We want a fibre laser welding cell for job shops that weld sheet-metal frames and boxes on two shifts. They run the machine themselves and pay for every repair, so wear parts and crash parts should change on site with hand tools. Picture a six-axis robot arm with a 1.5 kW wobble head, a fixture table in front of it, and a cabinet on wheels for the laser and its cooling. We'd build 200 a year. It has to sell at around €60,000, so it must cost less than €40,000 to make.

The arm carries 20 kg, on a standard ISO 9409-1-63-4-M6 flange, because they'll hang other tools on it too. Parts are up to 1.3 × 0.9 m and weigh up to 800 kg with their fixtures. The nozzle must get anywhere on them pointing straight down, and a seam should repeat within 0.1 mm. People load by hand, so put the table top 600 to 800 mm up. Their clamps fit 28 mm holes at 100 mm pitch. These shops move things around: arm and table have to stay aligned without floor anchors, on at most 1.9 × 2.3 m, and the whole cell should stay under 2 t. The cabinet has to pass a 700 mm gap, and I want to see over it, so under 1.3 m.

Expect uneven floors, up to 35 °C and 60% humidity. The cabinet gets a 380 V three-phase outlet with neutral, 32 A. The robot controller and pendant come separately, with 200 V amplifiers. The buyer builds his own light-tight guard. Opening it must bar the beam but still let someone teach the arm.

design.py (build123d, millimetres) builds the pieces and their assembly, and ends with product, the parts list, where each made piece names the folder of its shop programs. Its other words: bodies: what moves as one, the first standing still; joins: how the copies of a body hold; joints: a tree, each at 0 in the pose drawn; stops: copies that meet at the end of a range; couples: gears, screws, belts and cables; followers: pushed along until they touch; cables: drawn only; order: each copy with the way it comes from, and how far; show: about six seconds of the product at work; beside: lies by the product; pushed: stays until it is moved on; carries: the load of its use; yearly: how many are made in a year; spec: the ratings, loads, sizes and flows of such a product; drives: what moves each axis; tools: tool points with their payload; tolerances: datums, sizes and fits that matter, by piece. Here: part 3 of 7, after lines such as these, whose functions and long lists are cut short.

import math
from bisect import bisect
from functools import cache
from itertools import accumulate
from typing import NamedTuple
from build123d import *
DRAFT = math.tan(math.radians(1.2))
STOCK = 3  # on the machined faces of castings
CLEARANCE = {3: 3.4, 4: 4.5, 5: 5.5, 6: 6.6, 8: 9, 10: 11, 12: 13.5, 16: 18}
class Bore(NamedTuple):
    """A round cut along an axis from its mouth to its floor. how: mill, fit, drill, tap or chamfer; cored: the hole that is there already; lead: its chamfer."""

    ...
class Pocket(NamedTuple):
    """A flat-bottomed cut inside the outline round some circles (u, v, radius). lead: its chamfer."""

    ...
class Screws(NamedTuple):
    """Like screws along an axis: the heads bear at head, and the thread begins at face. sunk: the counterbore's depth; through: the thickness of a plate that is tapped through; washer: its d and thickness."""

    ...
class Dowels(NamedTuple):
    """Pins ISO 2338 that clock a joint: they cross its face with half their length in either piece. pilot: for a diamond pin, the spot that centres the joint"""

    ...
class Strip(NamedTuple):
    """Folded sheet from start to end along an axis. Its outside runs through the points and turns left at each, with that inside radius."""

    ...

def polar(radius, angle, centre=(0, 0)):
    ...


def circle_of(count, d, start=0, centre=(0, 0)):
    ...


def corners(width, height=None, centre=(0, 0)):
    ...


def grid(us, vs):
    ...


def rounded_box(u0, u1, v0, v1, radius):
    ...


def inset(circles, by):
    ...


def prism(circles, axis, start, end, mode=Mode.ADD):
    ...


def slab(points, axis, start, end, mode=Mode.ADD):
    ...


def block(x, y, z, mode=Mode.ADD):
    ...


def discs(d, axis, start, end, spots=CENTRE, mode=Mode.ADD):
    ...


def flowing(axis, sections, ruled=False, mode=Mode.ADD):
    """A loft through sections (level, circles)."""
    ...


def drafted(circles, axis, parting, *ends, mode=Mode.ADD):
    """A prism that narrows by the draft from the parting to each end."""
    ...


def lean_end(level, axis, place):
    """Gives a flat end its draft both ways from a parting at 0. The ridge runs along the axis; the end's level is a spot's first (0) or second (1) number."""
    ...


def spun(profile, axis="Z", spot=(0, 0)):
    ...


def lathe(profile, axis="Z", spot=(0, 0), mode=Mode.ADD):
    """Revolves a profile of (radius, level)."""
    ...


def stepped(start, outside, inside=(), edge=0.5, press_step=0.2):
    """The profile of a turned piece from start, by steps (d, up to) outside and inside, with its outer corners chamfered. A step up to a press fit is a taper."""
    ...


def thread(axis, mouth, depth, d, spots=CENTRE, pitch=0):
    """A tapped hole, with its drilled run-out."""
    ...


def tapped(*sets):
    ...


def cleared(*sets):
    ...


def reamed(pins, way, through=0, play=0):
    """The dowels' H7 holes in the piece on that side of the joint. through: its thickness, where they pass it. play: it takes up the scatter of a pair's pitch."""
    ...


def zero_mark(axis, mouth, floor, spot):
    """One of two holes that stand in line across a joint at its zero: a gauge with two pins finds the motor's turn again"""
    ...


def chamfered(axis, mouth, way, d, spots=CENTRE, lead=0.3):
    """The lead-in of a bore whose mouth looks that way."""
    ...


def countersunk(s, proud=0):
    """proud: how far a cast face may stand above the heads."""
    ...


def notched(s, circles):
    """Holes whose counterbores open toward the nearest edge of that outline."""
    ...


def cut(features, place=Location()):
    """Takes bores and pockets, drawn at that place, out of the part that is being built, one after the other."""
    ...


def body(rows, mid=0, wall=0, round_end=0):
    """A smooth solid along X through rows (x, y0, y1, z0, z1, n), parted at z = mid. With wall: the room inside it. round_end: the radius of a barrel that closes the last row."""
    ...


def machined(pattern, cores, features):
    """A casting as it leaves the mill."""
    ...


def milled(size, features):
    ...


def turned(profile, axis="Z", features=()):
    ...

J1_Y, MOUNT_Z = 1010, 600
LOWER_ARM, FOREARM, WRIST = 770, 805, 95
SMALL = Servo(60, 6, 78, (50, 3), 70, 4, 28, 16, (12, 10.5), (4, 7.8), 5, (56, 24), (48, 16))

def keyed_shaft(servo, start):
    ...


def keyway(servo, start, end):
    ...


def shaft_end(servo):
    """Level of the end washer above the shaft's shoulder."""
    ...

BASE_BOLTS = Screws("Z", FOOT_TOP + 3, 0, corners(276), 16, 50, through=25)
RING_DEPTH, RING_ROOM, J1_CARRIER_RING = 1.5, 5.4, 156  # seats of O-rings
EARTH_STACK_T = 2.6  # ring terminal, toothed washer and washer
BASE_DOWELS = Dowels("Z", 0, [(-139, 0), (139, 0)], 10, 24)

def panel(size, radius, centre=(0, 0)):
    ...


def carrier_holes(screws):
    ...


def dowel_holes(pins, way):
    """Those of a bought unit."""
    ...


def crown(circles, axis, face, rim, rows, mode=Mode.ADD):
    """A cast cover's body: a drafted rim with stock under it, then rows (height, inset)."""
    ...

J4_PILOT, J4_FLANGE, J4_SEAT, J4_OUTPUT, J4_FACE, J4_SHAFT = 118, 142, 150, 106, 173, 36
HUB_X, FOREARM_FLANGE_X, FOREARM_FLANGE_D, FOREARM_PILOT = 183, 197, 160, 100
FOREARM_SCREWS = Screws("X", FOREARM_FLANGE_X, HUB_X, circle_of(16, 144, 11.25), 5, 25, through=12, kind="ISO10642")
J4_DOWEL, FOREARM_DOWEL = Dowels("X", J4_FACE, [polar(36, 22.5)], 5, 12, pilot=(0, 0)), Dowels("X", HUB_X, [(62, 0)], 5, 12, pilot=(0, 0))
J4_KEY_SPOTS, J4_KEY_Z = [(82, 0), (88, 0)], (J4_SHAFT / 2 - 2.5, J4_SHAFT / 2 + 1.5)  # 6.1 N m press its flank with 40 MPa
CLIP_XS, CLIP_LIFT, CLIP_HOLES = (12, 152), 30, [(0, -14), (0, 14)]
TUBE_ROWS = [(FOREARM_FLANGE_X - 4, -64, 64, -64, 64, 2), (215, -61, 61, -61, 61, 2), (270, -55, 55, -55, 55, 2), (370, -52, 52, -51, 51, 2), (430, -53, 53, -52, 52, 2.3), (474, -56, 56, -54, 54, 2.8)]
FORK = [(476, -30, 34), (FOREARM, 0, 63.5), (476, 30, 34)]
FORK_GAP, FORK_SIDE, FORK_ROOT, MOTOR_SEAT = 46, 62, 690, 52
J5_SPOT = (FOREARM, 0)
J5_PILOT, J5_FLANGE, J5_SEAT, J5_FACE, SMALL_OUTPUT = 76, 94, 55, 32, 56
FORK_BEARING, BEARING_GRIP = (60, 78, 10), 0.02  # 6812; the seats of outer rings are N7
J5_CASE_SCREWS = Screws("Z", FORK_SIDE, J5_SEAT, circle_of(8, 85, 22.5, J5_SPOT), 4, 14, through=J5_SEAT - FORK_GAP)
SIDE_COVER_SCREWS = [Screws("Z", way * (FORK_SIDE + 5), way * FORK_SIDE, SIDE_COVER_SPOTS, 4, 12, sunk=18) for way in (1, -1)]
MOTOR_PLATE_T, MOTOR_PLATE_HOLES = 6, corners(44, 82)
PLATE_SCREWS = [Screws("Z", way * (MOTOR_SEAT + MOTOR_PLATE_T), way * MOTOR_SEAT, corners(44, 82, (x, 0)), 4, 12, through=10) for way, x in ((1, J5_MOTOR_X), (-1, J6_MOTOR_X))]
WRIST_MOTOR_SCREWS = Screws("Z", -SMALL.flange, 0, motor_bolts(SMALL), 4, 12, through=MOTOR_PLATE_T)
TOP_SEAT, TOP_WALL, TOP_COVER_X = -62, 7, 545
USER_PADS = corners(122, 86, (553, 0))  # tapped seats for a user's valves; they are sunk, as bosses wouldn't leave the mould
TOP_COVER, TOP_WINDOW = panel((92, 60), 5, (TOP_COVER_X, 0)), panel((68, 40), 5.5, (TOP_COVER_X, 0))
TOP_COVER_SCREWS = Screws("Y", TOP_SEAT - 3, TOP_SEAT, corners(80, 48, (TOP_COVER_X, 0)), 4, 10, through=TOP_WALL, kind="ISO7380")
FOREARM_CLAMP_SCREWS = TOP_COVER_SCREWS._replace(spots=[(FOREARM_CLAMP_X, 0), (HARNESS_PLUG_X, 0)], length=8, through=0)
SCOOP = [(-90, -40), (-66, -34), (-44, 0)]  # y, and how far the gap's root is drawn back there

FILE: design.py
FOREARM_CUTS = [
    *(Pocket("Z", way * (FORK_SIDE + STOCK + 1), way * FORK_SIDE, inset(FORK, -6)) for way in (1, -1)),
    *(Pocket("Z", way * FORK_SIDE, way * MOTOR_SEAT, rounded_box(484, 664, -50, 50, 9)) for way in (1, -1)),
    Bore("Z", FORK_SIDE, J5_SEAT, J5_FLANGE + 1, [J5_SPOT], cored=66),
    Bore("Z", -FORK_SIDE, -FORK_SIDE + 13, FORK_BEARING[1] - BEARING_GRIP, [J5_SPOT], "fit", 68, 0.5),
    Bore("Z", -FORK_SIDE + 13, -FORK_GAP + 1, J5_PILOT + 0.4, [J5_SPOT], cored=68),
    Bore("Z", FORK_GAP - 1, J5_SEAT + 0.3, J5_PILOT, [J5_SPOT], "fit", 68),  # bored through the bearing's seat, in line with it
    chamfered("Z", J5_SEAT, 1, J5_PILOT, [J5_SPOT], 0.5),
    *tapped(J5_CASE_SCREWS, *SIDE_COVER_SCREWS, *PLATE_SCREWS),
    Bore("X", HUB_X - STOCK - 4, HUB_X, FOREARM_FLANGE_D + 10, cored=88),
    Bore("X", HUB_X, HUB_X + 12, FOREARM_PILOT, how="fit", cored=90, lead=0.8),
    *reamed(FOREARM_DOWEL, 1),
    Pocket("Y", TOP_SEAT - 3, TOP_SEAT, inset(TOP_COVER, -0.5)),
    Pocket("Y", TOP_SEAT, TOP_SEAT + TOP_WALL + 2, TOP_WINDOW),
    Bore("Y", TOP_SEAT - 3, TOP_SEAT, 18, USER_PADS),
    *tapped(TOP_COVER_SCREWS),
    *thread("Y", TOP_SEAT, 6, 6, USER_PADS),
    zero_mark("Y", -64, -60.5, (FOREARM, FORK_GAP + 7)),
]
FOREARM_DRILLED = countersunk(FOREARM_SCREWS, 0.6)


@cache
def forearm_pattern():
    with BuildPart() as pattern:
        drafted(FORK, "Z", 0, -FORK_SIDE - STOCK, FORK_SIDE + STOCK)
        add(body(TUBE_ROWS))
        r = FOREARM_FLANGE_D / 2
        lathe([(0, HUB_X - STOCK - 3), (r, HUB_X - STOCK), (r, FOREARM_FLANGE_X - 2), (r - 2, FOREARM_FLANGE_X), (0, FOREARM_FLANGE_X + 3)], "X")
    return pattern.part


@cache
def forearm_cores():
    def scoop(wall):
        return [(y, [(FORK_ROOT + 34 + back, way * (FORK_GAP - 34.5), 34 + wall) for way in (1, -1)]) for y, back in SCOOP]

    with BuildPart() as room:
        add(body(TUBE_ROWS[1:], wall=7))
        lathe([(0, HUB_X - 40), (FOREARM_PILOT / 2 - 3, HUB_X - 38), (FOREARM_PILOT / 2 - 3, 225), (0, 225)], "X")
        prism(rounded_box(-55, 55, -42, 42, 8), "X", 464, FORK_ROOT - 10)
        flowing("Y", [(y + 5, circles) for y, circles in scoop(9)], True, Mode.SUBTRACT)
        drafted(rounded_box(488, 660, -34, 34, 6), "Z", 0, -FORK_SIDE - 28, FORK_SIDE + 28)
    with BuildPart() as gap:
        prism([(FORK_ROOT + 34, -FORK_GAP + 34, 34), (FOREARM + 80, -FORK_GAP + 10, 10), (FOREARM + 80, FORK_GAP - 10, 10), (FORK_ROOT + 34, FORK_GAP - 34, 34)], "Y", -90, 90)
        flowing("Y", scoop(0), True)
        drafted([(*J5_SPOT, 36)], "Z", 0, -FORK_SIDE - 28, FORK_SIDE + 28)
    return [room.part, gap.part]


def make_forearm():
    return machined(forearm_pattern(), forearm_cores(), FOREARM_CUTS + FOREARM_DRILLED)


def make_top_cover():
    with BuildPart() as piece:
        prism(TOP_COVER, "Y", TOP_COVER_SCREWS.head, TOP_SEAT)
        cut(cleared(TOP_COVER_SCREWS, FOREARM_CLAMP_SCREWS))
    return piece.part


SIDE_COVER = inset(FORK, FORK_SIDE * DRAFT + 0.2)
SIDE_COVER_CUTS = [Pocket("Z", FORK_SIDE - STOCK, FORK_SIDE, inset(FORK, -6)), *notched(SIDE_COVER_SCREWS[0], FORK)]


@cache
def side_cover_pattern():
    with BuildPart() as pattern:
        crown(SIDE_COVER, "Z", FORK_SIDE, 4, [(11, 2.2), (18, 7.5), (22, 15)])
    return pattern.part


@cache
def side_cover_core():
    with BuildPart() as core:
        flowing("Z", [(FORK_SIDE - 2, inset(SIDE_COVER, 13)), (FORK_SIDE + 18, inset(SIDE_COVER, 17))], True)
    return core.part


def make_side_cover():
    return machined(side_cover_pattern(), [side_cover_core()], SIDE_COVER_CUTS)


MOTOR_PLATE = rounded_box(-33, 33, -48, 48, 5)
MOTOR_PLATE_CUTS = [
    Bore("Z", 0, MOTOR_PLATE_T + 1, SMALL.pilot[0], how="fit", lead=0.5),
    *tapped(WRIST_MOTOR_SCREWS),
    *(Pocket("Z", 0, MOTOR_PLATE_T + 0.5, [(x - 2, y, 2.25), (x + 2, y, 2.25)]) for x, y in MOTOR_PLATE_HOLES),  # slots, to tension the belt
]


def make_motor_plate():
    with BuildPart() as piece:
        prism(MOTOR_PLATE, "Z", 0, MOTOR_PLATE_T)
        cut(MOTOR_PLATE_CUTS)
    return piece.part


# HTD 5M pulleys and belts
PULLEY_TEETH, J4_PULLEY_TEETH, PULLEY_FACE, BELT_WIDTH = 20, 32, (4.5, 15), 9
BELT_MIDDLE = sum(PULLEY_FACE) / 2


def pulley_radius(teeth):
    return teeth * 5 / 2 / math.pi - 0.57


def pulley_rim(teeth, flanged=True):
    r = pulley_radius(teeth)
    discs(2 * r, "Z", *PULLEY_FACE)
    discs(3.1, "Z", *PULLEY_FACE, circle_of(teeth, 2 * r - 1.3), Mode.SUBTRACT)
    if flanged:
        discs(2 * r + 4.5, "Z", PULLEY_FACE[0] - 1, PULLEY_FACE[0])
        discs(2 * r + 4.5, "Z", PULLEY_FACE[1], PULLEY_FACE[1] + 1)


def make_pulley():
    with BuildPart() as piece:
        pulley_rim(PULLEY_TEETH)
        discs(18, "Z", 0, PULLEY_FACE[0])
        lathe(stepped(0, [(SMALL.shaft[0], shaft_end(SMALL)), (19, PULLEY_FACE[1] + 1)], edge=0), mode=Mode.SUBTRACT)
        keyway(SMALL, 0, shaft_end(SMALL))
    return piece.part


J4_SET_SCREW_Z = 22


def make_j4_pulley():
    """Without flanges: it slides into the belt, which the motor's pulley guides. The key drives it; the set screw only keeps it on the shoulder."""
    with BuildPart() as piece:
        pulley_rim(J4_PULLEY_TEETH, flanged=False)
        discs(50, "Z", PULLEY_FACE[1], 28)
        discs(J4_SHAFT, "Z", 0, 28, mode=Mode.SUBTRACT)
        block((-2, 2), (0, J4_KEY_Z[1] + 0.3), (0, 28), Mode.SUBTRACT)
        discs(5, "X", 0, 25, [(0, J4_SET_SCREW_Z)], Mode.SUBTRACT)
    return piece.part


def make_belt(distance, teeth=PULLEY_TEETH):
    """From a motor's pulley at the origin to one of that many teeth on +x."""
    wheels = [(0, 0, pulley_radius(PULLEY_TEETH)), (distance, 0, pulley_radius(teeth))]
    with BuildPart() as piece:
        prism(inset(wheels, -1.7), "Z", BELT_MIDDLE - BELT_WIDTH / 2, BELT_MIDDLE + BELT_WIDTH / 2)
        prism(wheels, "Z", 0, 2 * BELT_MIDDLE, Mode.SUBTRACT)
    return piece.part


# Strain wave reducer of size 20; its output is drawn in the wrist's frame
J5_OUTPUT_SCREWS = Screws("Z", 25, J5_FACE, circle_of(6, 26), 6, 16, sunk=6)
J5_DOWEL = Dowels("Z", J5_FACE, [polar(22, 180)], 4, 10, pilot=(0, 0))


def make_j5_case():
    with BuildPart() as piece:
        lathe(stepped(34, [(J5_PILOT - 0.04, J5_SEAT), (J5_FLANGE, FORK_SIDE)], [(SMALL_OUTPUT, 37), (SMALL_OUTPUT + 8, 44), (SMALL_OUTPUT, 57), (16, FORK_SIDE)]), spot=J5_SPOT)
        cut(cleared(J5_CASE_SCREWS))
    return piece.part


def make_j5_output():
    return turned(stepped(J5_FACE, [(SMALL_OUTPUT - 0.04, 37.05), (SMALL_OUTPUT + 7, 43.95), (SMALL_OUTPUT - 0.06, 56)], [(0, 46), (50, 56)]), features=carrier_holes(J5_OUTPUT_SCREWS) + dowel_holes(J5_DOWEL, 1))


def make_j5_input():
    with BuildPart() as piece:
        lathe(stepped(46.05, [(49, 56.95), (15.94, FORK_SIDE + 0.3)], edge=0))
        keyed_shaft(SMALL, FORK_SIDE + 0.3)
    return piece.part


# ---------------------------------------------------------------- wrist and J6

WRIST_SIDE, WRIST_NOSE, WRIST_NOSE_D, MITRE_ROOM = 44.5, 70, 88, 38
WRIST_SPOOL = [(54, WRIST_SIDE + STOCK + 2), (54, 31), (51, 27), (44, 23), (41, 16), (40, 0)]  # radius, z
J6_PILOT, J6_FACE = 70, 80
J6_CASE_SCREWS = Screws("X", WRIST_NOSE + 8, WRIST_NOSE, circle_of(8, 79, 22.5), 4, 16)
TRUNNION_SCREWS = Screws("Z", -57, -WRIST_SIDE, circle_of(4, 49, 45), 4, 20, sunk=5)
WRIST_CUTS = [
    *(Bore("Z", way * (WRIST_SIDE + STOCK + 3), way * WRIST_SIDE, 120) for way in (1, -1)),
    Bore("Z", WRIST_SIDE, J5_FACE + 1.5, J5_PILOT + 2),
    Bore("Z", J5_FACE + 1.5, J5_FACE, SMALL_OUTPUT, how="fit", lead=0.4),
    Bore("Z", -WRIST_SIDE, 20, MITRE_ROOM, how="fit", cored=30, lead=0.5),
    *cleared(J5_OUTPUT_SCREWS),
    *tapped(TRUNNION_SCREWS),
    Bore("X", WRIST_NOSE + STOCK + 3, WRIST_NOSE, WRIST_NOSE_D + 10, cored=30),
    Bore("X", WRIST_NOSE, 45, J6_PILOT, how="fit", cored=30, lead=0.5),
    Bore("X", 45, 0, MITRE_ROOM - 2, cored=28),
    *tapped(J6_CASE_SCREWS),
    *reamed(J5_DOWEL, -1),
]
WRIST_MARKS = [zero_mark("Y", -55, -51.5, (0, WRIST_SIDE - 6.5)), zero_mark("Y", -45, -41.5, (WRIST_NOSE - 6, 0))]
WAIST = WRIST_SPOOL[-1][0]  # a filler on one side and a vent on the other: the mitre gears run in 40 cm3 of the reducers' semi-fluid grease
WRIST_GREASE_HOLES = [bore for way in (1, -1) for bore in (*thread("Y", way * (WAIST + 1), -way * 11, 6), Bore("Y", way * (WAIST + 1), way * (MITRE_ROOM / 2 - 2), 4, how="drill"))]


@cache
def wrist_pattern():
    half = [(0, WRIST_SPOOL[0][1]), *WRIST_SPOOL]
    with BuildPart() as pattern:
        lathe([(r, -z) for r, z in half[:-1]] + half[::-1])
        lathe([(0, 0), (36, 0), (WRIST_NOSE_D / 2, 45), (WRIST_NOSE_D / 2, WRIST_NOSE + STOCK + 2), (0, WRIST_NOSE + STOCK + 2)], "X")
        lean_end(WRIST_NOSE + STOCK + 1, "Z", 0)
        for way in (1, -1):
            lean_end(way * (WRIST_SIDE + STOCK + 1), "X", 1)
    return pattern.part


@cache
def wrist_core():
    with BuildPart() as core:
        lathe([(0, -WRIST_SIDE - 28), (16, -WRIST_SIDE - 27), (16, 17), (0, 17)])
        lathe([(0, 0), (15, 0), (15, WRIST_NOSE + 27), (0, WRIST_NOSE + 28)], "X")
    return core.part


def make_wrist():
    return machined(wrist_pattern(), [wrist_core()], WRIST_CUTS + WRIST_MARKS + WRIST_GREASE_HOLES)


# The mitre shaft runs in the trunnion, through the J5 pivot. A lip seal on its collar keeps the grease from its sealed bearings and from the belt
MITRE_BEARING, MITRE_BEARING_ZS, MITRE_GRIP = (12, 24, 6), (-39, -54.3), 0.01  # 6901, in M7 seats
TRUNNION_END, MITRE_SEAL = -32, (15, MITRE_BEARING[1], 5)
MITRE_MODULE, MITRE_TEETH, MITRE_FACE, MITRE_MOUNT, MITRE_BORE, MITRE_SCREW = 1.5, 20, 7, 30, 8, 24
PULLEY_Z = FORK_SIDE + 0.3
PULLEY_SPACER = PULLEY_Z + MITRE_BEARING_ZS[1] - MITRE_BEARING[2]  # keeps the pulley's hub off the outer ring
TRUNNION = stepped(TRUNNION_END, [(MITRE_ROOM - 0.03, -WRIST_SIDE), (FORK_BEARING[0] + 0.01, -59), (65, -FORK_SIDE)], [(MITRE_BEARING[1] - MITRE_GRIP, MITRE_BEARING_ZS[0] - MITRE_BEARING[2]), (21, MITRE_BEARING_ZS[1]), (MITRE_BEARING[1] - MITRE_GRIP, -FORK_SIDE)])
MITRE_SHAFT = stepped(-12, [(MITRE_BORE - 0.02, -MITRE_MOUNT), (MITRE_SEAL[0], MITRE_BEARING_ZS[0]), (MITRE_BEARING[0], -PULLEY_Z - SMALL.shaft[1])], edge=0.4)
KEY_SPOTS = [(0, -PULLEY_Z - 3.5), (0, -PULLEY_Z - 7.5)]
MITRE_SHAFT_CUTS = [Pocket("X", 6, 3.5, [(*spot, 2) for spot in KEY_SPOTS]), Pocket("X", 4, 3.5, rounded_box(-6, 6, -MITRE_SCREW - 3, -MITRE_SCREW + 3, 2.5))]
MITRE_SHAFT_DRILLED = thread("Z", -PULLEY_Z - SMALL.shaft[1], 11, SMALL.end_thread)
MITRE_SPACER_BORE, MITRE_SPACER_LENGTH = 12.2, MITRE_BEARING_ZS[0] - MITRE_BEARING[2] - MITRE_BEARING_ZS[1]
MITRE_SPACER = stepped(0, [(15, MITRE_SPACER_LENGTH)], [(MITRE_SPACER_BORE, MITRE_SPACER_LENGTH)], 0.2)


def make_trunnion():
    return turned(TRUNNION, features=cleared(TRUNNION_SCREWS))


def make_mitre_shaft():
    return turned(MITRE_SHAFT, features=MITRE_SHAFT_CUTS + MITRE_SHAFT_DRILLED)


def make_mitre_spacer():
    return turned(MITRE_SPACER)


def make_key():
    with BuildPart() as piece:
        prism([(*spot, 2) for spot in KEY_SPOTS], "X", 3.5, 7.5)
    return piece.part


def make_mitre_gear():
    """The cones' apex is the origin, the hub lies on +z, and a tooth on +x."""
    pitch, slant = MITRE_MODULE * MITRE_TEETH / 2, math.sqrt(0.5)
    cone = pitch / slant
    base, involute, inner = cone * math.cos(math.radians(20)), lambda a: math.tan(a) - a, 1 - MITRE_FACE / cone
    half = lambda h: math.degrees((math.pi * MITRE_MODULE / 2 - 0.2) / 2 / cone + involute(math.radians(20)) - involute(math.acos(min(base / (cone + h), 1)))) / slant
    heights = [-1.25 * MITRE_MODULE, -0.5 * MITRE_MODULE, 0.25 * MITRE_MODULE, 1.2 * MITRE_MODULE]
    back = lambda h, share=1: ((pitch + h * slant) * share, (pitch - h * slant) * share)
    flank = [(back(h), 180 / MITRE_TEETH - half(h)) for h in heights]
    gap = [Vector(*polar(r / z, angle * way), 1) for way, rows in ((1, flank), (-1, flank[::-1])) for (r, z), angle in rows]
    tool = Solid.make_loft([Wire.make_polygon([p * level for p in gap]) for level in (7, 19)], True)
    with BuildPart() as piece:
        lathe([(MITRE_BORE / 2, 12), (back(-2.5, inner)[0], 12), back(-2.5, inner), back(MITRE_MODULE, inner), back(MITRE_MODULE), back(-3.5), (12.5, MITRE_MOUNT), (MITRE_BORE / 2, MITRE_MOUNT)])
        add([tool.rotate(Axis.Z, 360 * (k + 0.5) / MITRE_TEETH) for k in range(MITRE_TEETH)], mode=Mode.SUBTRACT)
        discs(4, "X", 0, 13, [(0, MITRE_SCREW)], Mode.SUBTRACT)
    return piece.part


# Strain wave reducer of size 20; the tool flange is ISO 9409-1-63-4-M6
FLANGE_SCREWS = Screws("X", WRIST - 11, J6_FACE, circle_of(6, 26), 5, 16, sunk=5)  # their heads lie flush with the floor of the recess
J6_DOWEL = Dowels("X", J6_FACE, [polar(23, 270)], 4, 10, pilot=(0, 0))
TOOL_BOLTS, TOOL_PILOT, TOOL_PIN = circle_of(4, 63, 45), 40, (0, 31.5)
TOOL_FLANGE = stepped(J6_FACE - 1.5, [(62, 84), (80, WRIST)], [(SMALL_OUTPUT, J6_FACE), (0, WRIST - 6), (TOOL_PILOT, WRIST)])
TOOL_FLANGE_CUTS = [*cleared(FLANGE_SCREWS), *thread("X", WRIST, -13, 6, TOOL_BOLTS), Bore("X", WRIST, 81, 5.8, [TOOL_PIN], "drill"), Bore("X", WRIST, 82, 6, [TOOL_PIN], "fit", 5.8)]
TOOL_FLANGE_DRILLED = [*reamed(J6_DOWEL, 1), zero_mark("Y", -40, -37, (WRIST - 5.5, 0))]


def make_j6_case():
    return turned(stepped(46, [(J6_PILOT - 0.04, WRIST_NOSE), (WRIST_NOSE_D, J6_CASE_SCREWS.head)], [(14, 51), (SMALL_OUTPUT, 66), (SMALL_OUTPUT + 8, 74), (SMALL_OUTPUT, J6_CASE_SCREWS.head)]), "X", cleared(J6_CASE_SCREWS))


def make_j6_output():
    return turned(stepped(52, [(SMALL_OUTPUT - 0.06, 66.05), (SMALL_OUTPUT + 7, 73.95), (SMALL_OUTPUT - 0.04, J6_FACE)], [(50, 63), (0, J6_FACE)]), "X", carrier_holes(FLANGE_SCREWS) + dowel_holes(J6_DOWEL, -1))


def make_j6_input():
    """Drawn like the mitre gear that it carries."""
    with BuildPart() as piece:
        lathe(stepped(12, [(MITRE_BORE - 0.02, MITRE_MOUNT), (13.94, 51.05), (49, 62.95)], edge=0))
        block((3.5, 5), (-4, 4), (MITRE_SCREW - 3, MITRE_SCREW + 3), Mode.SUBTRACT)
    return piece.part


def make_tool_flange():
    return turned(TOOL_FLANGE, "X", TOOL_FLANGE_CUTS + TOOL_FLANGE_DRILLED)


# ---------------------------------------------------------------- welding head: z = 0 is the tool flange, the beam leaves along -z

NOZZLE_SPOT, FIBRE_SPOT, MIRROR_SPOT, BEAM_Z = (0, -184), (53, -255), (53, -184), -57
MAIN_BLOCK = ((-26, 26), (-212, -156), (-112, 8))
GALVO_BLOCK = ((26, 80), (-284, -156), (-95, -30))
COLLIMATOR = ((27, 79), (-281, -229), (-30, 70))
WINDOW_BLOCK = ((-29, 29), (-213, -156), (-150, -112))
BRACKET_T, BRACKET_FRONT = 10, MAIN_BLOCK[1][1]

FINE_PITCH, CAN_NECK, CAN_TAP = 1.5, 8, 10.5
GALVO_SEAT = CAN_TAP + 2 * FINE_PITCH
# The fibre's 0.05 mm core is collimated at f 60 to a beam of 9.6 mm, swept up to 5 mm by two mirrors, turned down and focused at f 220: a 0.18 mm spot, 16 mm beyond the nozzle
GALVO_MIRROR, GALVO_REACH = (25, 2, 18), 27  # at 45 degrees it shows the beam 17.7 x 18; its middle lies so far under the block's face
GALVO_PIN, GALVO_PIN_D = 15.5, 2  # the radius of a pin under each scanner's flange, which clocks it while its can is tightened; the driver's offset trims the rest
LENS_RING, WINDOW_RING, LENS_SQUEEZE = (31, 2), (26.5, 2), 1.6  # O-rings that seal the optics and hold them still
CLAMP_GAP = 0.3  # under the shoulders of cans and camera tube, so that their ends clamp the flanges
BEAM_D, CAN_THREAD, TUBE_THREAD, GALVO_NOSE, LENS_D, LENS_CELL, COLLIMATOR_CELL = 24, 36, 30, 26, 36, 20, 60
BRACKET_SCREWS = Screws("Z", -BRACKET_T, 0, TOOL_BOLTS, 6, 20)
HEAD_SCREWS = Screws("Y", BRACKET_FRONT + BRACKET_T, BRACKET_FRONT, grid((-18, 18), (-24, -95)), 5, 20)
GALVO_BLOCK_SCREWS = Screws("X", 75, MAIN_BLOCK[0][1], corners(44, 34, (NOZZLE_SPOT[1], BEAM_Z)), 4, 55, sunk=5)
COLLIMATOR_SCREWS = Screws("Z", -22, COLLIMATOR[2][0], corners(39, centre=FIBRE_SPOT), 4, 16, sunk=92)
WINDOW_BLOCK_SCREWS = Screws("Z", -145, MAIN_BLOCK[2][0], corners(42, centre=NOZZLE_SPOT), 4, 40, sunk=5)
GALVO_LID_SCREWS = Screws("Y", GALVO_BLOCK[1][0] - 2, GALVO_BLOCK[1][0], corners(26, 42, (FIBRE_SPOT[0], BEAM_Z)), 3, 8, kind="ISO7380")
FOLD_MIRROR_SCREWS = Screws("X", MAIN_BLOCK[0][0] - 14, MAIN_BLOCK[0][0], corners(36, 44, (NOZZLE_SPOT[1], BEAM_Z)), 3, 20)
DRAWER_Z, DRAWER_T, DRAWER_W, DRAWER_R, DRAWER_BACK, DRAWER_PLAY = -127, 10, 36, 4, -167.4, 0.1
# The window's O-ring grips the wall of the drawer's pocket, in which 1.4 of its 2 mm lie. It rides under the chamfers of slot and beam bore, and is squeezed by 20 to 25%
SLOT_ROOF, WINDOW_D, WINDOW_T = DRAWER_Z + DRAWER_T / 2 + DRAWER_PLAY, 30, 3
WINDOW_Z = SLOT_ROOF - RING_DEPTH - WINDOW_T
DRAWER_SCREWS = Screws("Y", WINDOW_BLOCK[1][0] - 6, WINDOW_BLOCK[1][0], [(-24, DRAWER_Z), (24, DRAWER_Z)], 3, 10)
WATER_PORTS, GAS_PORT = [(MIRROR_SPOT[0] - 14, -220), (MIRROR_SPOT[0] + 14, -220)], (NOZZLE_SPOT[1], -136)
WATER_PASSAGE = (WATER_PORTS[0][1], -86)
QBH_BOSS, QBH_PORTS = 28, [(0, 36), (0, 22)]  # the water passes the fibre's plug first, then the galvo block
# A clip on a stay grips the conduit's end just above the fibre socket, so its weight, pull and twist go into the block and not into the fibre's plug
QBH_TOP, STAY_T, STAY_W = COLLIMATOR[2][1] + 54, 6, 44
HEAD_CLIP_Z, HEAD_CLIP_LIFT = QBH_TOP + 12, COLLIMATOR[1][1] - FIBRE_SPOT[1]
STAY_SCREWS = Screws("Y", COLLIMATOR[1][1] + STAY_T, COLLIMATOR[1][1], corners(20, 12, (FIBRE_SPOT[0], 44)), 4, 16)
HEAD_CLIP_SCREWS = STAY_SCREWS._replace(spots=[(FIBRE_SPOT[0] + v, HEAD_CLIP_Z) for _, v in CLIP_HOLES], length=14)
STAY_DRILLED = cleared(STAY_SCREWS, HEAD_CLIP_SCREWS)
GALVO_BLOCK_DOWELS = Dowels("X", MAIN_BLOCK[0][1], [(NOZZLE_SPOT[1] + way * 14, -86) for way in (-1, 1)], 3, 10)
COLLIMATOR_DOWELS = Dowels("Z", COLLIMATOR[2][0], circle_of(2, 44, 90, FIBRE_SPOT), 3, 10)
WINDOW_BLOCK_DOWELS = Dowels("Z", MAIN_BLOCK[2][0], circle_of(2, 44, 0, NOZZLE_SPOT), 3, 10)
LAMP_SPOT, PIN_D, PIN_LENGTH = (19, -126), 6, 16
BRACKET_TOP = [(0, 0, 40), (-26, BRACKET_FRONT + 6, 6), (26, BRACKET_FRONT + 6, 6)]
BRACKET_TOP_CUTS = [*cleared(BRACKET_SCREWS._replace(head=0.5, face=-BRACKET_T)), Bore("Z", 0, -BRACKET_T - 1, PIN_D, [TOOL_PIN[::-1]], "fit"), Bore("Z", 0, -BRACKET_T - 1, 8.5, [LAMP_SPOT], "drill")]
BRACKET_SPIGOT, BRACKET_SPIGOT_D = 5, TOOL_PILOT - 0.04
MAIN_BLOCK_CUTS = [
    *thread("Z", MAIN_BLOCK[2][1], -14, TUBE_THREAD, [NOZZLE_SPOT], FINE_PITCH),
    Bore("Z", MAIN_BLOCK[2][1] - 17, MAIN_BLOCK[2][0] + LENS_CELL, BEAM_D, [NOZZLE_SPOT], "drill"),
    Bore("Z", MAIN_BLOCK[2][0], MAIN_BLOCK[2][0] + LENS_CELL + LENS_SQUEEZE, LENS_D, [NOZZLE_SPOT], "fit", lead=0.5),
    Bore("X", MAIN_BLOCK[0][0], 16, 32, [(NOZZLE_SPOT[1], BEAM_Z)], "fit", lead=0.5),
    Bore("X", MAIN_BLOCK[0][1], 15, BEAM_D, [(NOZZLE_SPOT[1], BEAM_Z)], "drill"),
    *tapped(HEAD_SCREWS, GALVO_BLOCK_SCREWS, WINDOW_BLOCK_SCREWS, FOLD_MIRROR_SCREWS),
    *reamed(GALVO_BLOCK_DOWELS, -1),
    *reamed(WINDOW_BLOCK_DOWELS, 1),
]
GALVO_BLOCK_CUTS = [
    Bore("Y", GALVO_BLOCK[1][0], MIRROR_SPOT[1] + 13, BEAM_D + 1, [(FIBRE_SPOT[0], BEAM_Z)]),
    Bore("Z", GALVO_BLOCK[2][1], BEAM_Z, BEAM_D, [FIBRE_SPOT], "drill"),
    *thread("Z", GALVO_BLOCK[2][1], -CAN_TAP, CAN_THREAD, [MIRROR_SPOT], FINE_PITCH),
    Bore("Z", GALVO_BLOCK[2][1] - GALVO_SEAT, BEAM_Z - 10, GALVO_NOSE, [MIRROR_SPOT], "fit"),
    *thread("X", GALVO_BLOCK[0][0], CAN_TAP, CAN_THREAD, [(FIBRE_SPOT[1], BEAM_Z)], FINE_PITCH),
    Bore("X", GALVO_BLOCK[0][0] + GALVO_SEAT, 73, GALVO_NOSE, [(FIBRE_SPOT[1], BEAM_Z)], "fit"),
    Bore("X", GALVO_BLOCK[0][0], MIRROR_SPOT[0], BEAM_D, [(MIRROR_SPOT[1], BEAM_Z)], "drill"),
    *thread("Z", GALVO_BLOCK[2][0], 7.5, 5, WATER_PORTS),
    *thread("X", GALVO_BLOCK[0][1], -5, 5, [WATER_PASSAGE]),
    Bore("X", GALVO_BLOCK[0][1] - 5, WATER_PORTS[0][0] - 2, 4, [WATER_PASSAGE], "drill"),
    *cleared(GALVO_BLOCK_SCREWS),
    *tapped(COLLIMATOR_SCREWS, GALVO_LID_SCREWS),
    *reamed(Dowels("X", GALVO_BLOCK[0][0] + GALVO_SEAT, [(FIBRE_SPOT[1], BEAM_Z - GALVO_PIN)], GALVO_PIN_D, 5), 1),
    *reamed(Dowels("Z", GALVO_BLOCK[2][1] - GALVO_SEAT, [(MIRROR_SPOT[0] + GALVO_PIN, MIRROR_SPOT[1])], GALVO_PIN_D, 5), -1),
    *reamed(GALVO_BLOCK_DOWELS, 1),
    *reamed(COLLIMATOR_DOWELS, -1),
]
COLLIMATOR_NOTCHES = [rounded_box(y - 9, y + 9, COLLIMATOR_SCREWS.head, 2, 4.2) for y in (COLLIMATOR[1][0] + 3, COLLIMATOR[1][1] - 3)]
UPPER_NOTCH_Z = 41  # in the front left edge only
COLLIMATOR_CUTS = [
    *thread("Z", COLLIMATOR[2][1], -12, CAN_THREAD, [FIBRE_SPOT], FINE_PITCH),
    Bore("Z", COLLIMATOR[2][1] - 15, COLLIMATOR[2][0] + COLLIMATOR_CELL, BEAM_D, [FIBRE_SPOT], "drill"),
    Bore("Z", COLLIMATOR[2][0], COLLIMATOR[2][0] + COLLIMATOR_CELL + LENS_SQUEEZE, LENS_D, [FIBRE_SPOT], "fit", lead=0.5),
    *cleared(COLLIMATOR_SCREWS),
    *reamed(COLLIMATOR_DOWELS, 1),
    *tapped(STAY_SCREWS),
    *(Pocket("X", side, side + way * 12, notch) for side, way in zip(COLLIMATOR[0], (1, -1)) for notch in COLLIMATOR_NOTCHES),
    Pocket("X", COLLIMATOR[0][0], COLLIMATOR[0][0] + 12, panel((18, 10), 4.2, (COLLIMATOR[1][0] + 3, UPPER_NOTCH_Z))),
]
DRAWER = panel((DRAWER_W, DRAWER_T), DRAWER_R, (0, DRAWER_Z))
ROOF_CHAMFER = Bore("Z", SLOT_ROOF, SLOT_ROOF + 6, BEAM_D, [NOZZLE_SPOT], "chamfer", BEAM_D + 3, 0.8)
WINDOW_BLOCK_CUTS = [
    Pocket("Y", WINDOW_BLOCK[1][0], DRAWER_BACK + 2 * DRAWER_PLAY, inset(DRAWER, -DRAWER_PLAY), 1),
    *thread("Z", WINDOW_BLOCK[2][0], 10, TUBE_THREAD, [NOZZLE_SPOT], FINE_PITCH),
    Bore("Z", WINDOW_BLOCK[2][1], WINDOW_BLOCK[2][0] + 12, BEAM_D, [NOZZLE_SPOT], "drill"),
    Bore("Z", WINDOW_BLOCK[2][0] + 12, DRAWER_Z, ROOF_CHAMFER.cored, [NOZZLE_SPOT], cored=BEAM_D - 4),
    *thread("X", WINDOW_BLOCK[0][0], 6, 5, [GAS_PORT]),
    Bore("X", WINDOW_BLOCK[0][0] + 6, -10, 3, [GAS_PORT], "drill"),
    *cleared(WINDOW_BLOCK_SCREWS),
    *tapped(DRAWER_SCREWS),
    *reamed(WINDOW_BLOCK_DOWELS, -1),
]
DRAWER_FACE = ((-29, 29), (DRAWER_SCREWS.head, DRAWER_SCREWS.face), (DRAWER_Z - 9, DRAWER_Z + 9))
DRAWER_CUTS = [Bore("Z", DRAWER_Z + DRAWER_T / 2, WINDOW_Z, WINDOW_D + 0.2, [NOZZLE_SPOT]), Bore("Z", WINDOW_Z, DRAWER_Z - 6, BEAM_D, [NOZZLE_SPOT]), *cleared(DRAWER_SCREWS)]
# Turned pieces of the head: z = 0 is the shoulder, with the thread below it
CAN_BORE, CAMERA_BORE, NOZZLE_TUBE_BORE, NOZZLE_BORE = (31, 80), (22, 120), (22, 50), (12, 45)  # d, up to
LEAD_HOLE, NOZZLE_THREAD, NOZZLE_MOUTH, NOZZLE_LENGTH = 8, 18, 7, 73


def threaded_end(d, pitch, length):
    return [(d / 2 - 0.7 * pitch, -length), (d / 2, 0.7 * pitch - length), (d / 2, -2 * pitch), (d / 2 - 0.8 * pitch, -2 * pitch), (d / 2 - 0.8 * pitch, 0)]


def hollow(small, end, bore, start):
    return [(small / 2, end), (small / 2, bore[1]), (bore[0] / 2, bore[1]), (bore[0] / 2, start)]


CAN = [*threaded_end(CAN_THREAD, FINE_PITCH, CAN_NECK), (23.5, 0), (24, 0.5), (24, 84), (22, 86), *hollow(LEAD_HOLE, 86, CAN_BORE, -CAN_NECK)]
CAMERA_TUBE = [*threaded_end(TUBE_THREAD, FINE_PITCH, 12), (18.5, 0), (19, 0.5), (19, 26), (18, 27), (15, 126), (14, 127), *hollow(LEAD_HOLE, 127, CAMERA_BORE, -12)]
NOZZLE_TUBE = [*threaded_end(TUBE_THREAD, FINE_PITCH, 8), (17.5, 0), (18, 0.5), (18, 8), (14.5, 62), (14, 62.5), (13.5, 84), *hollow(NOZZLE_THREAD - 1, 84, NOZZLE_TUBE_BORE, -8)]
NOZZLE = [*threaded_end(NOZZLE_THREAD, 1, 10), (13, 0), (13.5, 0.5), (13.5, 12), (12.5, 24), (8, 60), (6.5, 61), (6.5, 68), (4.5, NOZZLE_LENGTH), *hollow(NOZZLE_MOUTH, NOZZLE_LENGTH, NOZZLE_BORE, -10)]
NOZZLE_TUBE_TAP = Bore("Z", 84, 70, NOZZLE_THREAD, how="tap", pitch=1)


def make_bracket_top():
    with BuildPart() as piece:
        prism(BRACKET_TOP, "Z", -BRACKET_T, 0)
        discs(BRACKET_SPIGOT_D, "Z", 0, BRACKET_SPIGOT)
        cut(BRACKET_TOP_CUTS)
    return piece.part


def make_bracket_front():
    with BuildPart() as piece:
        block((-27, 27), (BRACKET_FRONT, HEAD_SCREWS.head), (-110, -BRACKET_T))
        cut(cleared(HEAD_SCREWS))
    return piece.part


def make_bracket_web():
    with BuildPart() as piece:
        with BuildSketch(Plane.YZ) as web:
            Polygon((HEAD_SCREWS.head, -BRACKET_T), (HEAD_SCREWS.head, -110), (-66, -110), (-66, -BRACKET_T), align=None)
            fillet(web.vertices().sort_by_distance((0, -66, -110))[0], 24)
        extrude(amount=4, both=True)
    return piece.part


def make_main_block():
    return milled(MAIN_BLOCK, MAIN_BLOCK_CUTS)


def make_galvo_block():
    return milled(GALVO_BLOCK, GALVO_BLOCK_CUTS)


def make_collimator():
    return milled(COLLIMATOR, COLLIMATOR_CUTS)


def make_conduit_stay():
    with BuildPart() as piece:
        prism(rounded_box(FIBRE_SPOT[0] - STAY_W / 2, FIBRE_SPOT[0] + STAY_W / 2, 28, HEAD_CLIP_Z + 10, 5), "Y", STAY_SCREWS.face, STAY_SCREWS.head)
        cut(STAY_DRILLED)
    return piece.part


def make_window_block():
    return milled(WINDOW_BLOCK, [*WINDOW_BLOCK_CUTS, ROOF_CHAMFER])


def make_drawer():
    with BuildPart() as piece:
        block(*DRAWER_FACE)
        prism(DRAWER, "Y", DRAWER_SCREWS.face, DRAWER_BACK)
        cut(DRAWER_CUTS)
    return piece.part


def make_galvo_lid():
    with BuildPart() as piece:
        prism(rounded_box(FIBRE_SPOT[0] - 22, FIBRE_SPOT[0] + 22, BEAM_Z - 26, BEAM_Z + 26, 4), "Y", GALVO_LID_SCREWS.head, GALVO_LID_SCREWS.face)
        cut(cleared(GALVO_LID_SCREWS))
    return piece.part


def make_can():
    return turned(CAN)


def make_camera_tube():
    return turned(CAMERA_TUBE)


def make_nozzle_tube():
    return turned(NOZZLE_TUBE, features=[NOZZLE_TUBE_TAP])


def make_nozzle():
    return turned(NOZZLE)


def make_galvo():
    """Scanner with its mirror, drawn like the can that clamps its flange"""
    with BuildPart() as piece:
        lathe(stepped(-16, [(GALVO_NOSE - 0.04, -GALVO_SEAT), (34, CLAMP_GAP - CAN_NECK), (28, 62)], edge=0))
        discs(GALVO_PIN_D - 0.01, "Z", -GALVO_SEAT - 2.5, -GALVO_SEAT, [(0, GALVO_PIN)])
        discs(5, "Z", -19, -16)
        with Locations(Pos(0, 0, -GALVO_REACH) * Rot(Z=45)):
            Box(*GALVO_MIRROR, align=(Align.CENTER, Align.MIN, Align.CENTER))
    return piece.part


def make_lens(cell):
    """A lens at the top of a cell of that length"""
    middle = cell - 10
    with BuildPart() as piece:
        lathe(stepped(0, [(LENS_D - 0.04, cell)], [(BEAM_D + 2, cell)]))
        lathe([(r, middle + z) for r, z in ((0, -4), (7, -3.4), (13.5, -1.5), (13.5, 1.5), (7, 3.4), (0, 4))])
    return piece.part


def make_fold_mirror():
    """The fixed mirror in its cartridge: it turns the beam down and lets the camera look through"""
    y, face = NOZZLE_SPOT[1], MAIN_BLOCK[0][0]
    with BuildPart() as piece:
        discs(31.96, "X", face, 15, [(y, BEAM_Z)])
        slab([(-20, BEAM_Z - 20), (20, BEAM_Z - 20), (20, BEAM_Z + 20)], "Y", y - 20, y + 20, Mode.SUBTRACT)
        prism(rounded_box(y - 24, y + 24, BEAM_Z - 28, BEAM_Z + 28, 4), "X", FOLD_MIRROR_SCREWS.head, face)
        cut(cleared(FOLD_MIRROR_SCREWS))
    return piece.part


def make_window():
    return turned(stepped(0, [(WINDOW_D, WINDOW_T)], edge=0.2))


def make_camera():
    return turned(stepped(-17, [(26, CLAMP_GAP - 12), (21.9, 100)], [(14, -14), (0, 100)], 0))


def make_fibre_socket():
    """With the fibre's plug in it. The water jacket between its two ports isn't drawn"""
    with BuildPart() as piece:
        lathe(stepped(-10, [(CAN_THREAD, 0), (46, 14), (50, 44), (44, 54)], [(16, 54)], 1))
        block((20, QBH_BOSS), (-7, 7), (15, 43))
        discs(5, "X", QBH_BOSS - 6, QBH_BOSS, QBH_PORTS, Mode.SUBTRACT)
    return piece.part


def make_fitting():
    with BuildPart() as piece:
        lathe(stepped(-4, [(5, 0), (9, 17), (10.5, 19)], [(2.5, 6), (6, 19)], 0))
        with BuildSketch():
            RegularPolygon(5, 6, major_radius=False)
            Circle(1.25, mode=Mode.SUBTRACT)
        extrude(amount=5)
    return piece.part


def make_lamp():
    """The seam lamp on its gooseneck, from the stud on the bracket."""
    with BuildPart() as piece:
        with BuildLine() as neck:
            Spline((0, 0, 8), (4, 6, 56), (34, 36, 52), (40, 42, -20), (24, 32, -150), tangents=[(0, 0, 1), (-0.12, -0.06, -1)])
        with BuildSketch(Plane(neck.line @ 0, z_dir=neck.line % 0)):
            Circle(5)
        sweep(path=neck.line)
        lathe(stepped(-20, [(8, 0), (14, 12)], edge=0))
        add(spun([(0, -4), (18, -4), (22, 2), (40, 92), (36, 92), (35, 88), (0, 88)]).moved(Plane(neck.line @ 1, z_dir=neck.line % 1).location))
    return piece.part


# ---------------------------------------------------------------- platform, table and pedestal

PLATE_SIZE, PLATE_Y, PLATE_Z = (1700, 2000), 360, (125, 145)
FEET = grid((-700, 0, 700), (PLATE_Y - 900, PLATE_Y, PLATE_Y + 900))
FOOT_THREAD = 20
TABLE, TABLE_TOP, TABLE_GRID, TABLE_HOLE, TABLE_HOLE_LEAD = (1500, 1000, 200), 700, 100, 28, 1.5
TABLE_PLATE, TABLE_WALL = 25, 24.5  # the weldment is stress relieved and pressed flat, then ground on top and all four sides: it is too large for the mill
TABLE_EDGE = 0.5  # the chamfer round its top
TABLE_BOTTOM, TABLE_UNDER = TABLE_TOP - TABLE[2], TABLE_TOP - TABLE_WALL
LEGS, LEG_D, LEG_WALL, PLUG_T, PAD = corners(1400, 900), 88.9, 5, 30, (120, 20)
LEG_LENGTH = TABLE_BOTTOM - PLATE_Z[1]
RIB_T, RIB_DEPTH, RIB_XS, RIB_YS = 12, 100, (-450, -150, 150, 450), (-200, 200)
RIB_NOTCH = (60, 50)  # at each end, room for a clamping bolt behind the aprons' middle row of holes
LEG_FOOT_SCREWS = Screws("Z", PLATE_Z[0], PLATE_Z[1], LEGS, 16, BASE_BOLTS.length)
LEG_TOP_SCREWS = Screws("Z", TABLE_BOTTOM + PAD[1], TABLE_BOTTOM, LEGS, 16, BASE_BOLTS.length)
PEDESTAL_FOOT, PEDESTAL_T, COLUMN, COLUMN_T = (600, 500), 25, (380, 340), 12
COLUMN_Z = (PLATE_Z[1] + PEDESTAL_T, MOUNT_Z - PEDESTAL_T)
PEDESTAL_SCREWS = Screws("Z", COLUMN_Z[0], PLATE_Z[1], corners(510, 410, (0, J1_Y)), 16, 45, through=20, kind="ISO10642")
# The conduit comes up through the plate at a slant, on a bend that the fibre bears, and is gripped at the pedestal's top
CONDUIT_BEND, RISER_X, RISER_LUG, PEDESTAL_BACK = 220, -120, (44, 90, 8), 280
RISER_CLIP_Z = MOUNT_Z - RISER_LUG[1] + 20
RISER_SCREWS = Screws("Y", J1_Y + PEDESTAL_BACK, J1_Y + PEDESTAL_BACK + RISER_LUG[2], [(RISER_X + v, RISER_CLIP_Z) for _, v in CLIP_HOLES], 4, 16)
RISER = (RISER_X, RISER_SCREWS.face + CLIP_LIFT)
CONDUIT_HOLE, CONDUIT_HOLE_D = (RISER_X, RISER[1] - 28), 72
LIFTING_HOLES = corners(1560, 1860, (0, PLATE_Y))
PLATE_EARTH_SCREW = Screws("Z", PLATE_Z[1] + EARTH_STACK_T, PLATE_Z[1], [(120, 1310)], 5, 10)  # on a spot that is masked from the paint
PLATE_DRILLED = [*thread("Z", PLATE_Z[1], -25, FOOT_THREAD, FEET), *tapped(PEDESTAL_SCREWS, PLATE_EARTH_SCREW)]
PEDESTAL_FOOT_DRILLED, PEDESTAL_TOP_DRILLED = countersunk(PEDESTAL_SCREWS), tapped(BASE_BOLTS) + reamed(BASE_DOWELS, -1)
RISER_LUG_DRILLED = cleared(RISER_SCREWS)
LEG_PLUG = stepped(0, [(LEG_D - 2 * LEG_WALL - 0.2, PLUG_T)], [(14, PLUG_T)], 1)
LEG_PLUG_TAP = Bore("Z", 0, PLUG_T + 4, 16, how="tap", pitch=2)


def row_of(length, step=TABLE_GRID, margin=TABLE_GRID / 2):
    return [-length / 2 + margin + k * step for k in range(int((length - 2 * margin) / step) + 1)]


TABLE_HOLES = grid(row_of(TABLE[0]), row_of(TABLE[1]))
GRID_LINE = (1, 0.2)  # width and depth of the lines that are engraved between the holes
GRID_LINES = [*(((x, -TABLE[1] / 2 - 1), (x, TABLE[1] / 2 + 1)) for x in row_of(TABLE[0], margin=TABLE_GRID)), *(((-TABLE[0] / 2 - 1, y), (TABLE[0] / 2 + 1, y)) for y in row_of(TABLE[1], margin=TABLE_GRID))]


def apron_holes(length):
    """Three staggered rows, measured from the table's top."""
    return [(x, y + (TABLE[2] + TABLE_WALL) / 2) for x, y in grid(row_of(length), (-50, -150)) + grid(row_of(length, margin=TABLE_GRID), (-100,))]


def make_base_plate():
    with BuildPart() as piece:
        with BuildSketch(Plane.XY.offset(PLATE_Z[0])):
            with Locations((0, PLATE_Y)):
                RectangleRounded(*PLATE_SIZE, 15)
            for d, spots in ((24, LIFTING_HOLES), (CLEARANCE[16], LEGS), (CONDUIT_HOLE_D, [CONDUIT_HOLE])):
                with Locations(*spots):
                    Circle(d / 2, mode=Mode.SUBTRACT)
        extrude(amount=PLATE_Z[1] - PLATE_Z[0])
        cut(PLATE_DRILLED)
    return piece.part


def make_conduit_grommet():
    low, high = PLATE_Z
    return turned(stepped(low - 3, [(CONDUIT_HOLE_D + 2, low), (CONDUIT_HOLE_D, high), (CONDUIT_HOLE_D + 6, high + 3)], [(CONDUIT_HOLE_D - 5, high + 3)], 0.8))


def make_foot():
    with BuildPart() as piece:
        lathe([(0, 0), (50, 0), (53, 3), (53, 20), (50, 25), (22, 36), (0, 36)])
        with BuildSketch(Plane.XY.offset(36)):
            RegularPolygon(15, 6, major_radius=False)
        extrude(amount=16)
        discs(FOOT_THREAD, "Z", 36, PLATE_Z[1] - 1)
    return piece.part


def table_holes(spots):
    """Reamed and chamfered once the faces are ground."""
    return [Bore("Z", TABLE_WALL, -1, TABLE_HOLE, spots, "fit", lead=TABLE_HOLE_LEAD)]


def perforated(length, width, holes):
    with BuildSketch() as blank:
        Rectangle(length, width)
    extrude(blank.sketch, TABLE_WALL)
    cut(table_holes(holes))


def make_table_top():
    with BuildPart() as piece:
        perforated(*TABLE[:2], TABLE_HOLES)
        chamfer(piece.faces().sort_by(Axis.Z)[-1].outer_wire().edges(), TABLE_EDGE)
        cut([Pocket("Z", TABLE_WALL, TABLE_WALL - GRID_LINE[1], [(*end, GRID_LINE[0] / 2) for end in line]) for line in GRID_LINES])
    return piece.part


def make_apron(side, length):
    """z = 0 is its inner face, and y = 0 its middle."""
    with BuildPart() as piece:
        perforated(length, TABLE[2] - TABLE_WALL, apron_holes(side))
    return piece.part


def make_long_apron():
    return make_apron(TABLE[0], TABLE[0])


def make_short_apron():
    return make_apron(TABLE[1], TABLE[1] - 2 * TABLE_WALL)


def make_rib(length, crossings, below):
    """Slotted to half its depth, from the edge at +y. below: the way of its lower edge along y."""
    span = length - 2 * TABLE_WALL
    with BuildPart() as piece:
        with BuildSketch():
            Rectangle(span, RIB_DEPTH)
            with Locations(*((x, RIB_DEPTH / 2) for x in crossings)):
                Rectangle(RIB_T + 0.6, RIB_DEPTH + 0.6, mode=Mode.SUBTRACT)
            with Locations(*((way * span / 2, below * RIB_DEPTH / 2) for way in (-1, 1))):
                RectangleRounded(2 * RIB_NOTCH[0], 2 * RIB_NOTCH[1], 10, mode=Mode.SUBTRACT)
        extrude(amount=RIB_T / 2, both=True)
    return piece.part


def make_long_rib():
    return make_rib(TABLE[0], RIB_XS, 1)


def make_cross_rib():
    return make_rib(TABLE[1], RIB_YS, -1)


def make_leg_pad():
    corner = TABLE_GRID / 2 - TABLE_WALL
    with BuildPart() as piece:
        slab([(corner, corner), (corner - PAD[0], corner), (corner - PAD[0], -45), (-45, corner - PAD[0]), (corner, corner - PAD[0])], "Z", 0, PAD[1])
        discs(CLEARANCE[16], "Z", 0, PAD[1], mode=Mode.SUBTRACT)
    return piece.part


def make_leg():
    return make_washer(LEG_D - 2 * LEG_WALL, LEG_D, LEG_LENGTH)


def make_leg_plug():
    return turned(LEG_PLUG, features=[LEG_PLUG_TAP])


def make_pedestal_foot():
    with BuildPart() as piece:
        with BuildSketch(Plane.XY.offset(PLATE_Z[1])):
            with Locations((0, J1_Y)):
                RectangleRounded(*PEDESTAL_FOOT, 5)
                Circle(80, mode=Mode.SUBTRACT)
        extrude(amount=PEDESTAL_T)
        cut(PEDESTAL_FOOT_DRILLED)
    return piece.part


def make_column_plate(width):
    with BuildPart() as piece:
        Box(width, COLUMN_Z[1] - COLUMN_Z[0], COLUMN_T, align=(Align.CENTER, Align.MIN, Align.MIN))
    return piece.part


def make_column_front():
    return make_column_plate(COLUMN[0])


def make_column_side():
    return make_column_plate(COLUMN[1] - 2 * COLUMN_T)


def make_pedestal_top():
    with BuildPart() as piece:
        prism(rounded_box(-220, 220, -200, PEDESTAL_BACK, 8), "Z", -PEDESTAL_T, 0)
        cut(PEDESTAL_TOP_DRILLED)
    return piece.part


def make_riser_lug():
    with BuildPart() as piece:
        prism(panel(RISER_LUG[:2], 4, (RISER_X, MOUNT_Z - RISER_LUG[1] / 2 - 4)), "Y", RISER_SCREWS.head, RISER_SCREWS.face)
        cut(RISER_LUG_DRILLED)
    return piece.part


# ---------------------------------------------------------------- cabinet: y = 0 is its front

CAB_W, CAB_D, CAB_Z, CAB_BROW, SHEET = 550, 1135, (105, 1162), (175, 1098), 2
CAB_IN, FLOOR_T, POST_TUBE = CAB_W / 2 - SHEET, 6, 30
FLOOR_TOP, HEADER_Z = CAB_Z[0] + FLOOR_T, 1084
POST_X = CAB_IN - POST_TUBE / 2
PANEL_GAP, DOOR_WASHER, DOOR_PLAY = 1.5, 1.6, 2  # the gap at each side of the back, and the play above the door, leave room for weld shrinkage and coating
DOOR_DEPTH, DOOR_T, DOOR_HALF, DOOR_Z, DOOR_PIVOT = 22, 1.5, 268, (FLOOR_TOP + DOOR_WASHER, HEADER_Z - DOOR_WASHER - DOOR_PLAY), (-259, 9)
CAB_POSTS = [(-POST_X, 47), (POST_X, DOOR_DEPTH + POST_TUBE / 2), (-POST_X, CAB_D - SHEET - POST_TUBE / 2), (POST_X, CAB_D - SHEET - POST_TUBE / 2)]
CASTORS = grid((-228, 228), (90, 1075))
PANEL_Y, PANEL_Z, PANEL_R, PANEL_T, PANEL_DEPTH = (5, 1160), (CAB_Z[0], 1037), 110, 1.5, 15
VENT_YS, VENT_W, VENT_Z, VENT_ROWS, VENT_PITCH, VENT_SLOT, VENT_WEB = (123, 430), 275, 186, 27, 12.3, 6, 6
# A side panel hangs by four shoulder screws in keyholes of the wall, and is locked by two screws that are driven from behind the cabinet, where it overhangs the back
PANEL_HOOKS, HOOK_SHOULDER, HOOK_HEAD, HOOK_THREAD, HOOK_LIFT, PANEL_TAB = grid((100, 600), (140, 980)), (8, 2.5), (13, 3.1), 9, 14, (24, 40)  # DIN 923 M6
PANEL_SCREWS = [Screws("X", way * CAB_IN, way * CAB_W / 2, grid((CAB_D + PANEL_TAB[0] / 2,), (300, 840)), 6, 12) for way in (1, -1)]
SHELF_ZS, SHELF_Y = (640, 860), (70, 1080)
BACK_SCREWS = Screws("Y", CAB_D, CAB_D - SHEET, grid((-POST_X, POST_X), (150, 600, 1050)), 4, 10, kind="ISO7380")
MAINS_INLET, CONTROL_SOCKET, GAS_INLET, UNION_THREAD = (-150, 960), (-70, 960), (100, 960), 14
VIDEO_SOCKET, BNC_THREAD = (20, 960), (12.7, 25.4 / 28)  # BNC, 1/2-28, for the user's monitor
GUARD_SOCKET, GUARD_THREAD = (-70, 1030), 16  # for the switch and the reset button of the user's guard
MAIN_SWITCH, SWITCH_BODY, SWITCH_PLATE, SWITCH_SHAFT = (-150, 1070), (60, 70), (66, 6), 10
SWITCH_SCREWS = Screws("Y", CAB_D + SWITCH_PLATE[1], CAB_D - SHEET, corners(48, centre=MAIN_SWITCH), 4, 16, kind="ISO7380")
CONDUIT_EXIT = (0, 720)
PIVOT_SCREWS = [Screws("Z", head, head + 1, [DOOR_PIVOT], 6, 16, kind="ISO4026") for head in (CAB_Z[0], HEADER_Z - 10)]
BROW = math.degrees(math.atan2(CAB_Z[1] - CAB_BROW[1], CAB_BROW[0]))
BUTTON_XS, BUTTON_HOLE = [-75 + 50 * k for k in range(6)], 22.3
ON_BROW = Pos(0, 0, CAB_BROW[1]) * Rot(X=BROW) * Pos(0, 92, 0)
LATCH_SPOT, CAM_Y = (226, 607), DOOR_DEPTH + POST_TUBE
CAB_POST_LENGTH, CAB_POST_R, DOOR_CORNER, RIM_HALF = HEADER_Z - FLOOR_TOP, 3, 2 * DOOR_T + 0.5, (PANEL_DEPTH - PANEL_T) / 2
LID_FRONT, LID_LAP, LID_SKIRT, LID_CORNER = 240, 20, 30, 2 * SHEET + 0.5
LID_HALF, LID_BACK, LID_Z = CAB_W / 2 + SHEET, CAB_D + SHEET, (CAB_Z[1] + SHEET - LID_SKIRT, CAB_Z[1] + SHEET)
CABINET_TOP = Strip([(LID_FRONT + LID_LAP, CAB_Z[1]), (CAB_BROW[0], CAB_Z[1]), (0, CAB_BROW[1]), (0, HEADER_Z)], "X", -CAB_IN, CAB_IN, SHEET, 2)
CABINET_LID = [Strip([(LID_HALF, LID_Z[0]), (LID_HALF, LID_Z[1]), (-LID_HALF, LID_Z[1]), (-LID_HALF, LID_Z[0])], "Y", LID_FRONT, LID_BACK - LID_CORNER, SHEET, 2),
               Strip([(LID_BACK, LID_Z[0]), (LID_BACK, LID_Z[1]), (LID_FRONT, LID_Z[1])], "X", LID_CORNER - LID_HALF, LID_HALF - LID_CORNER, SHEET, 2)]
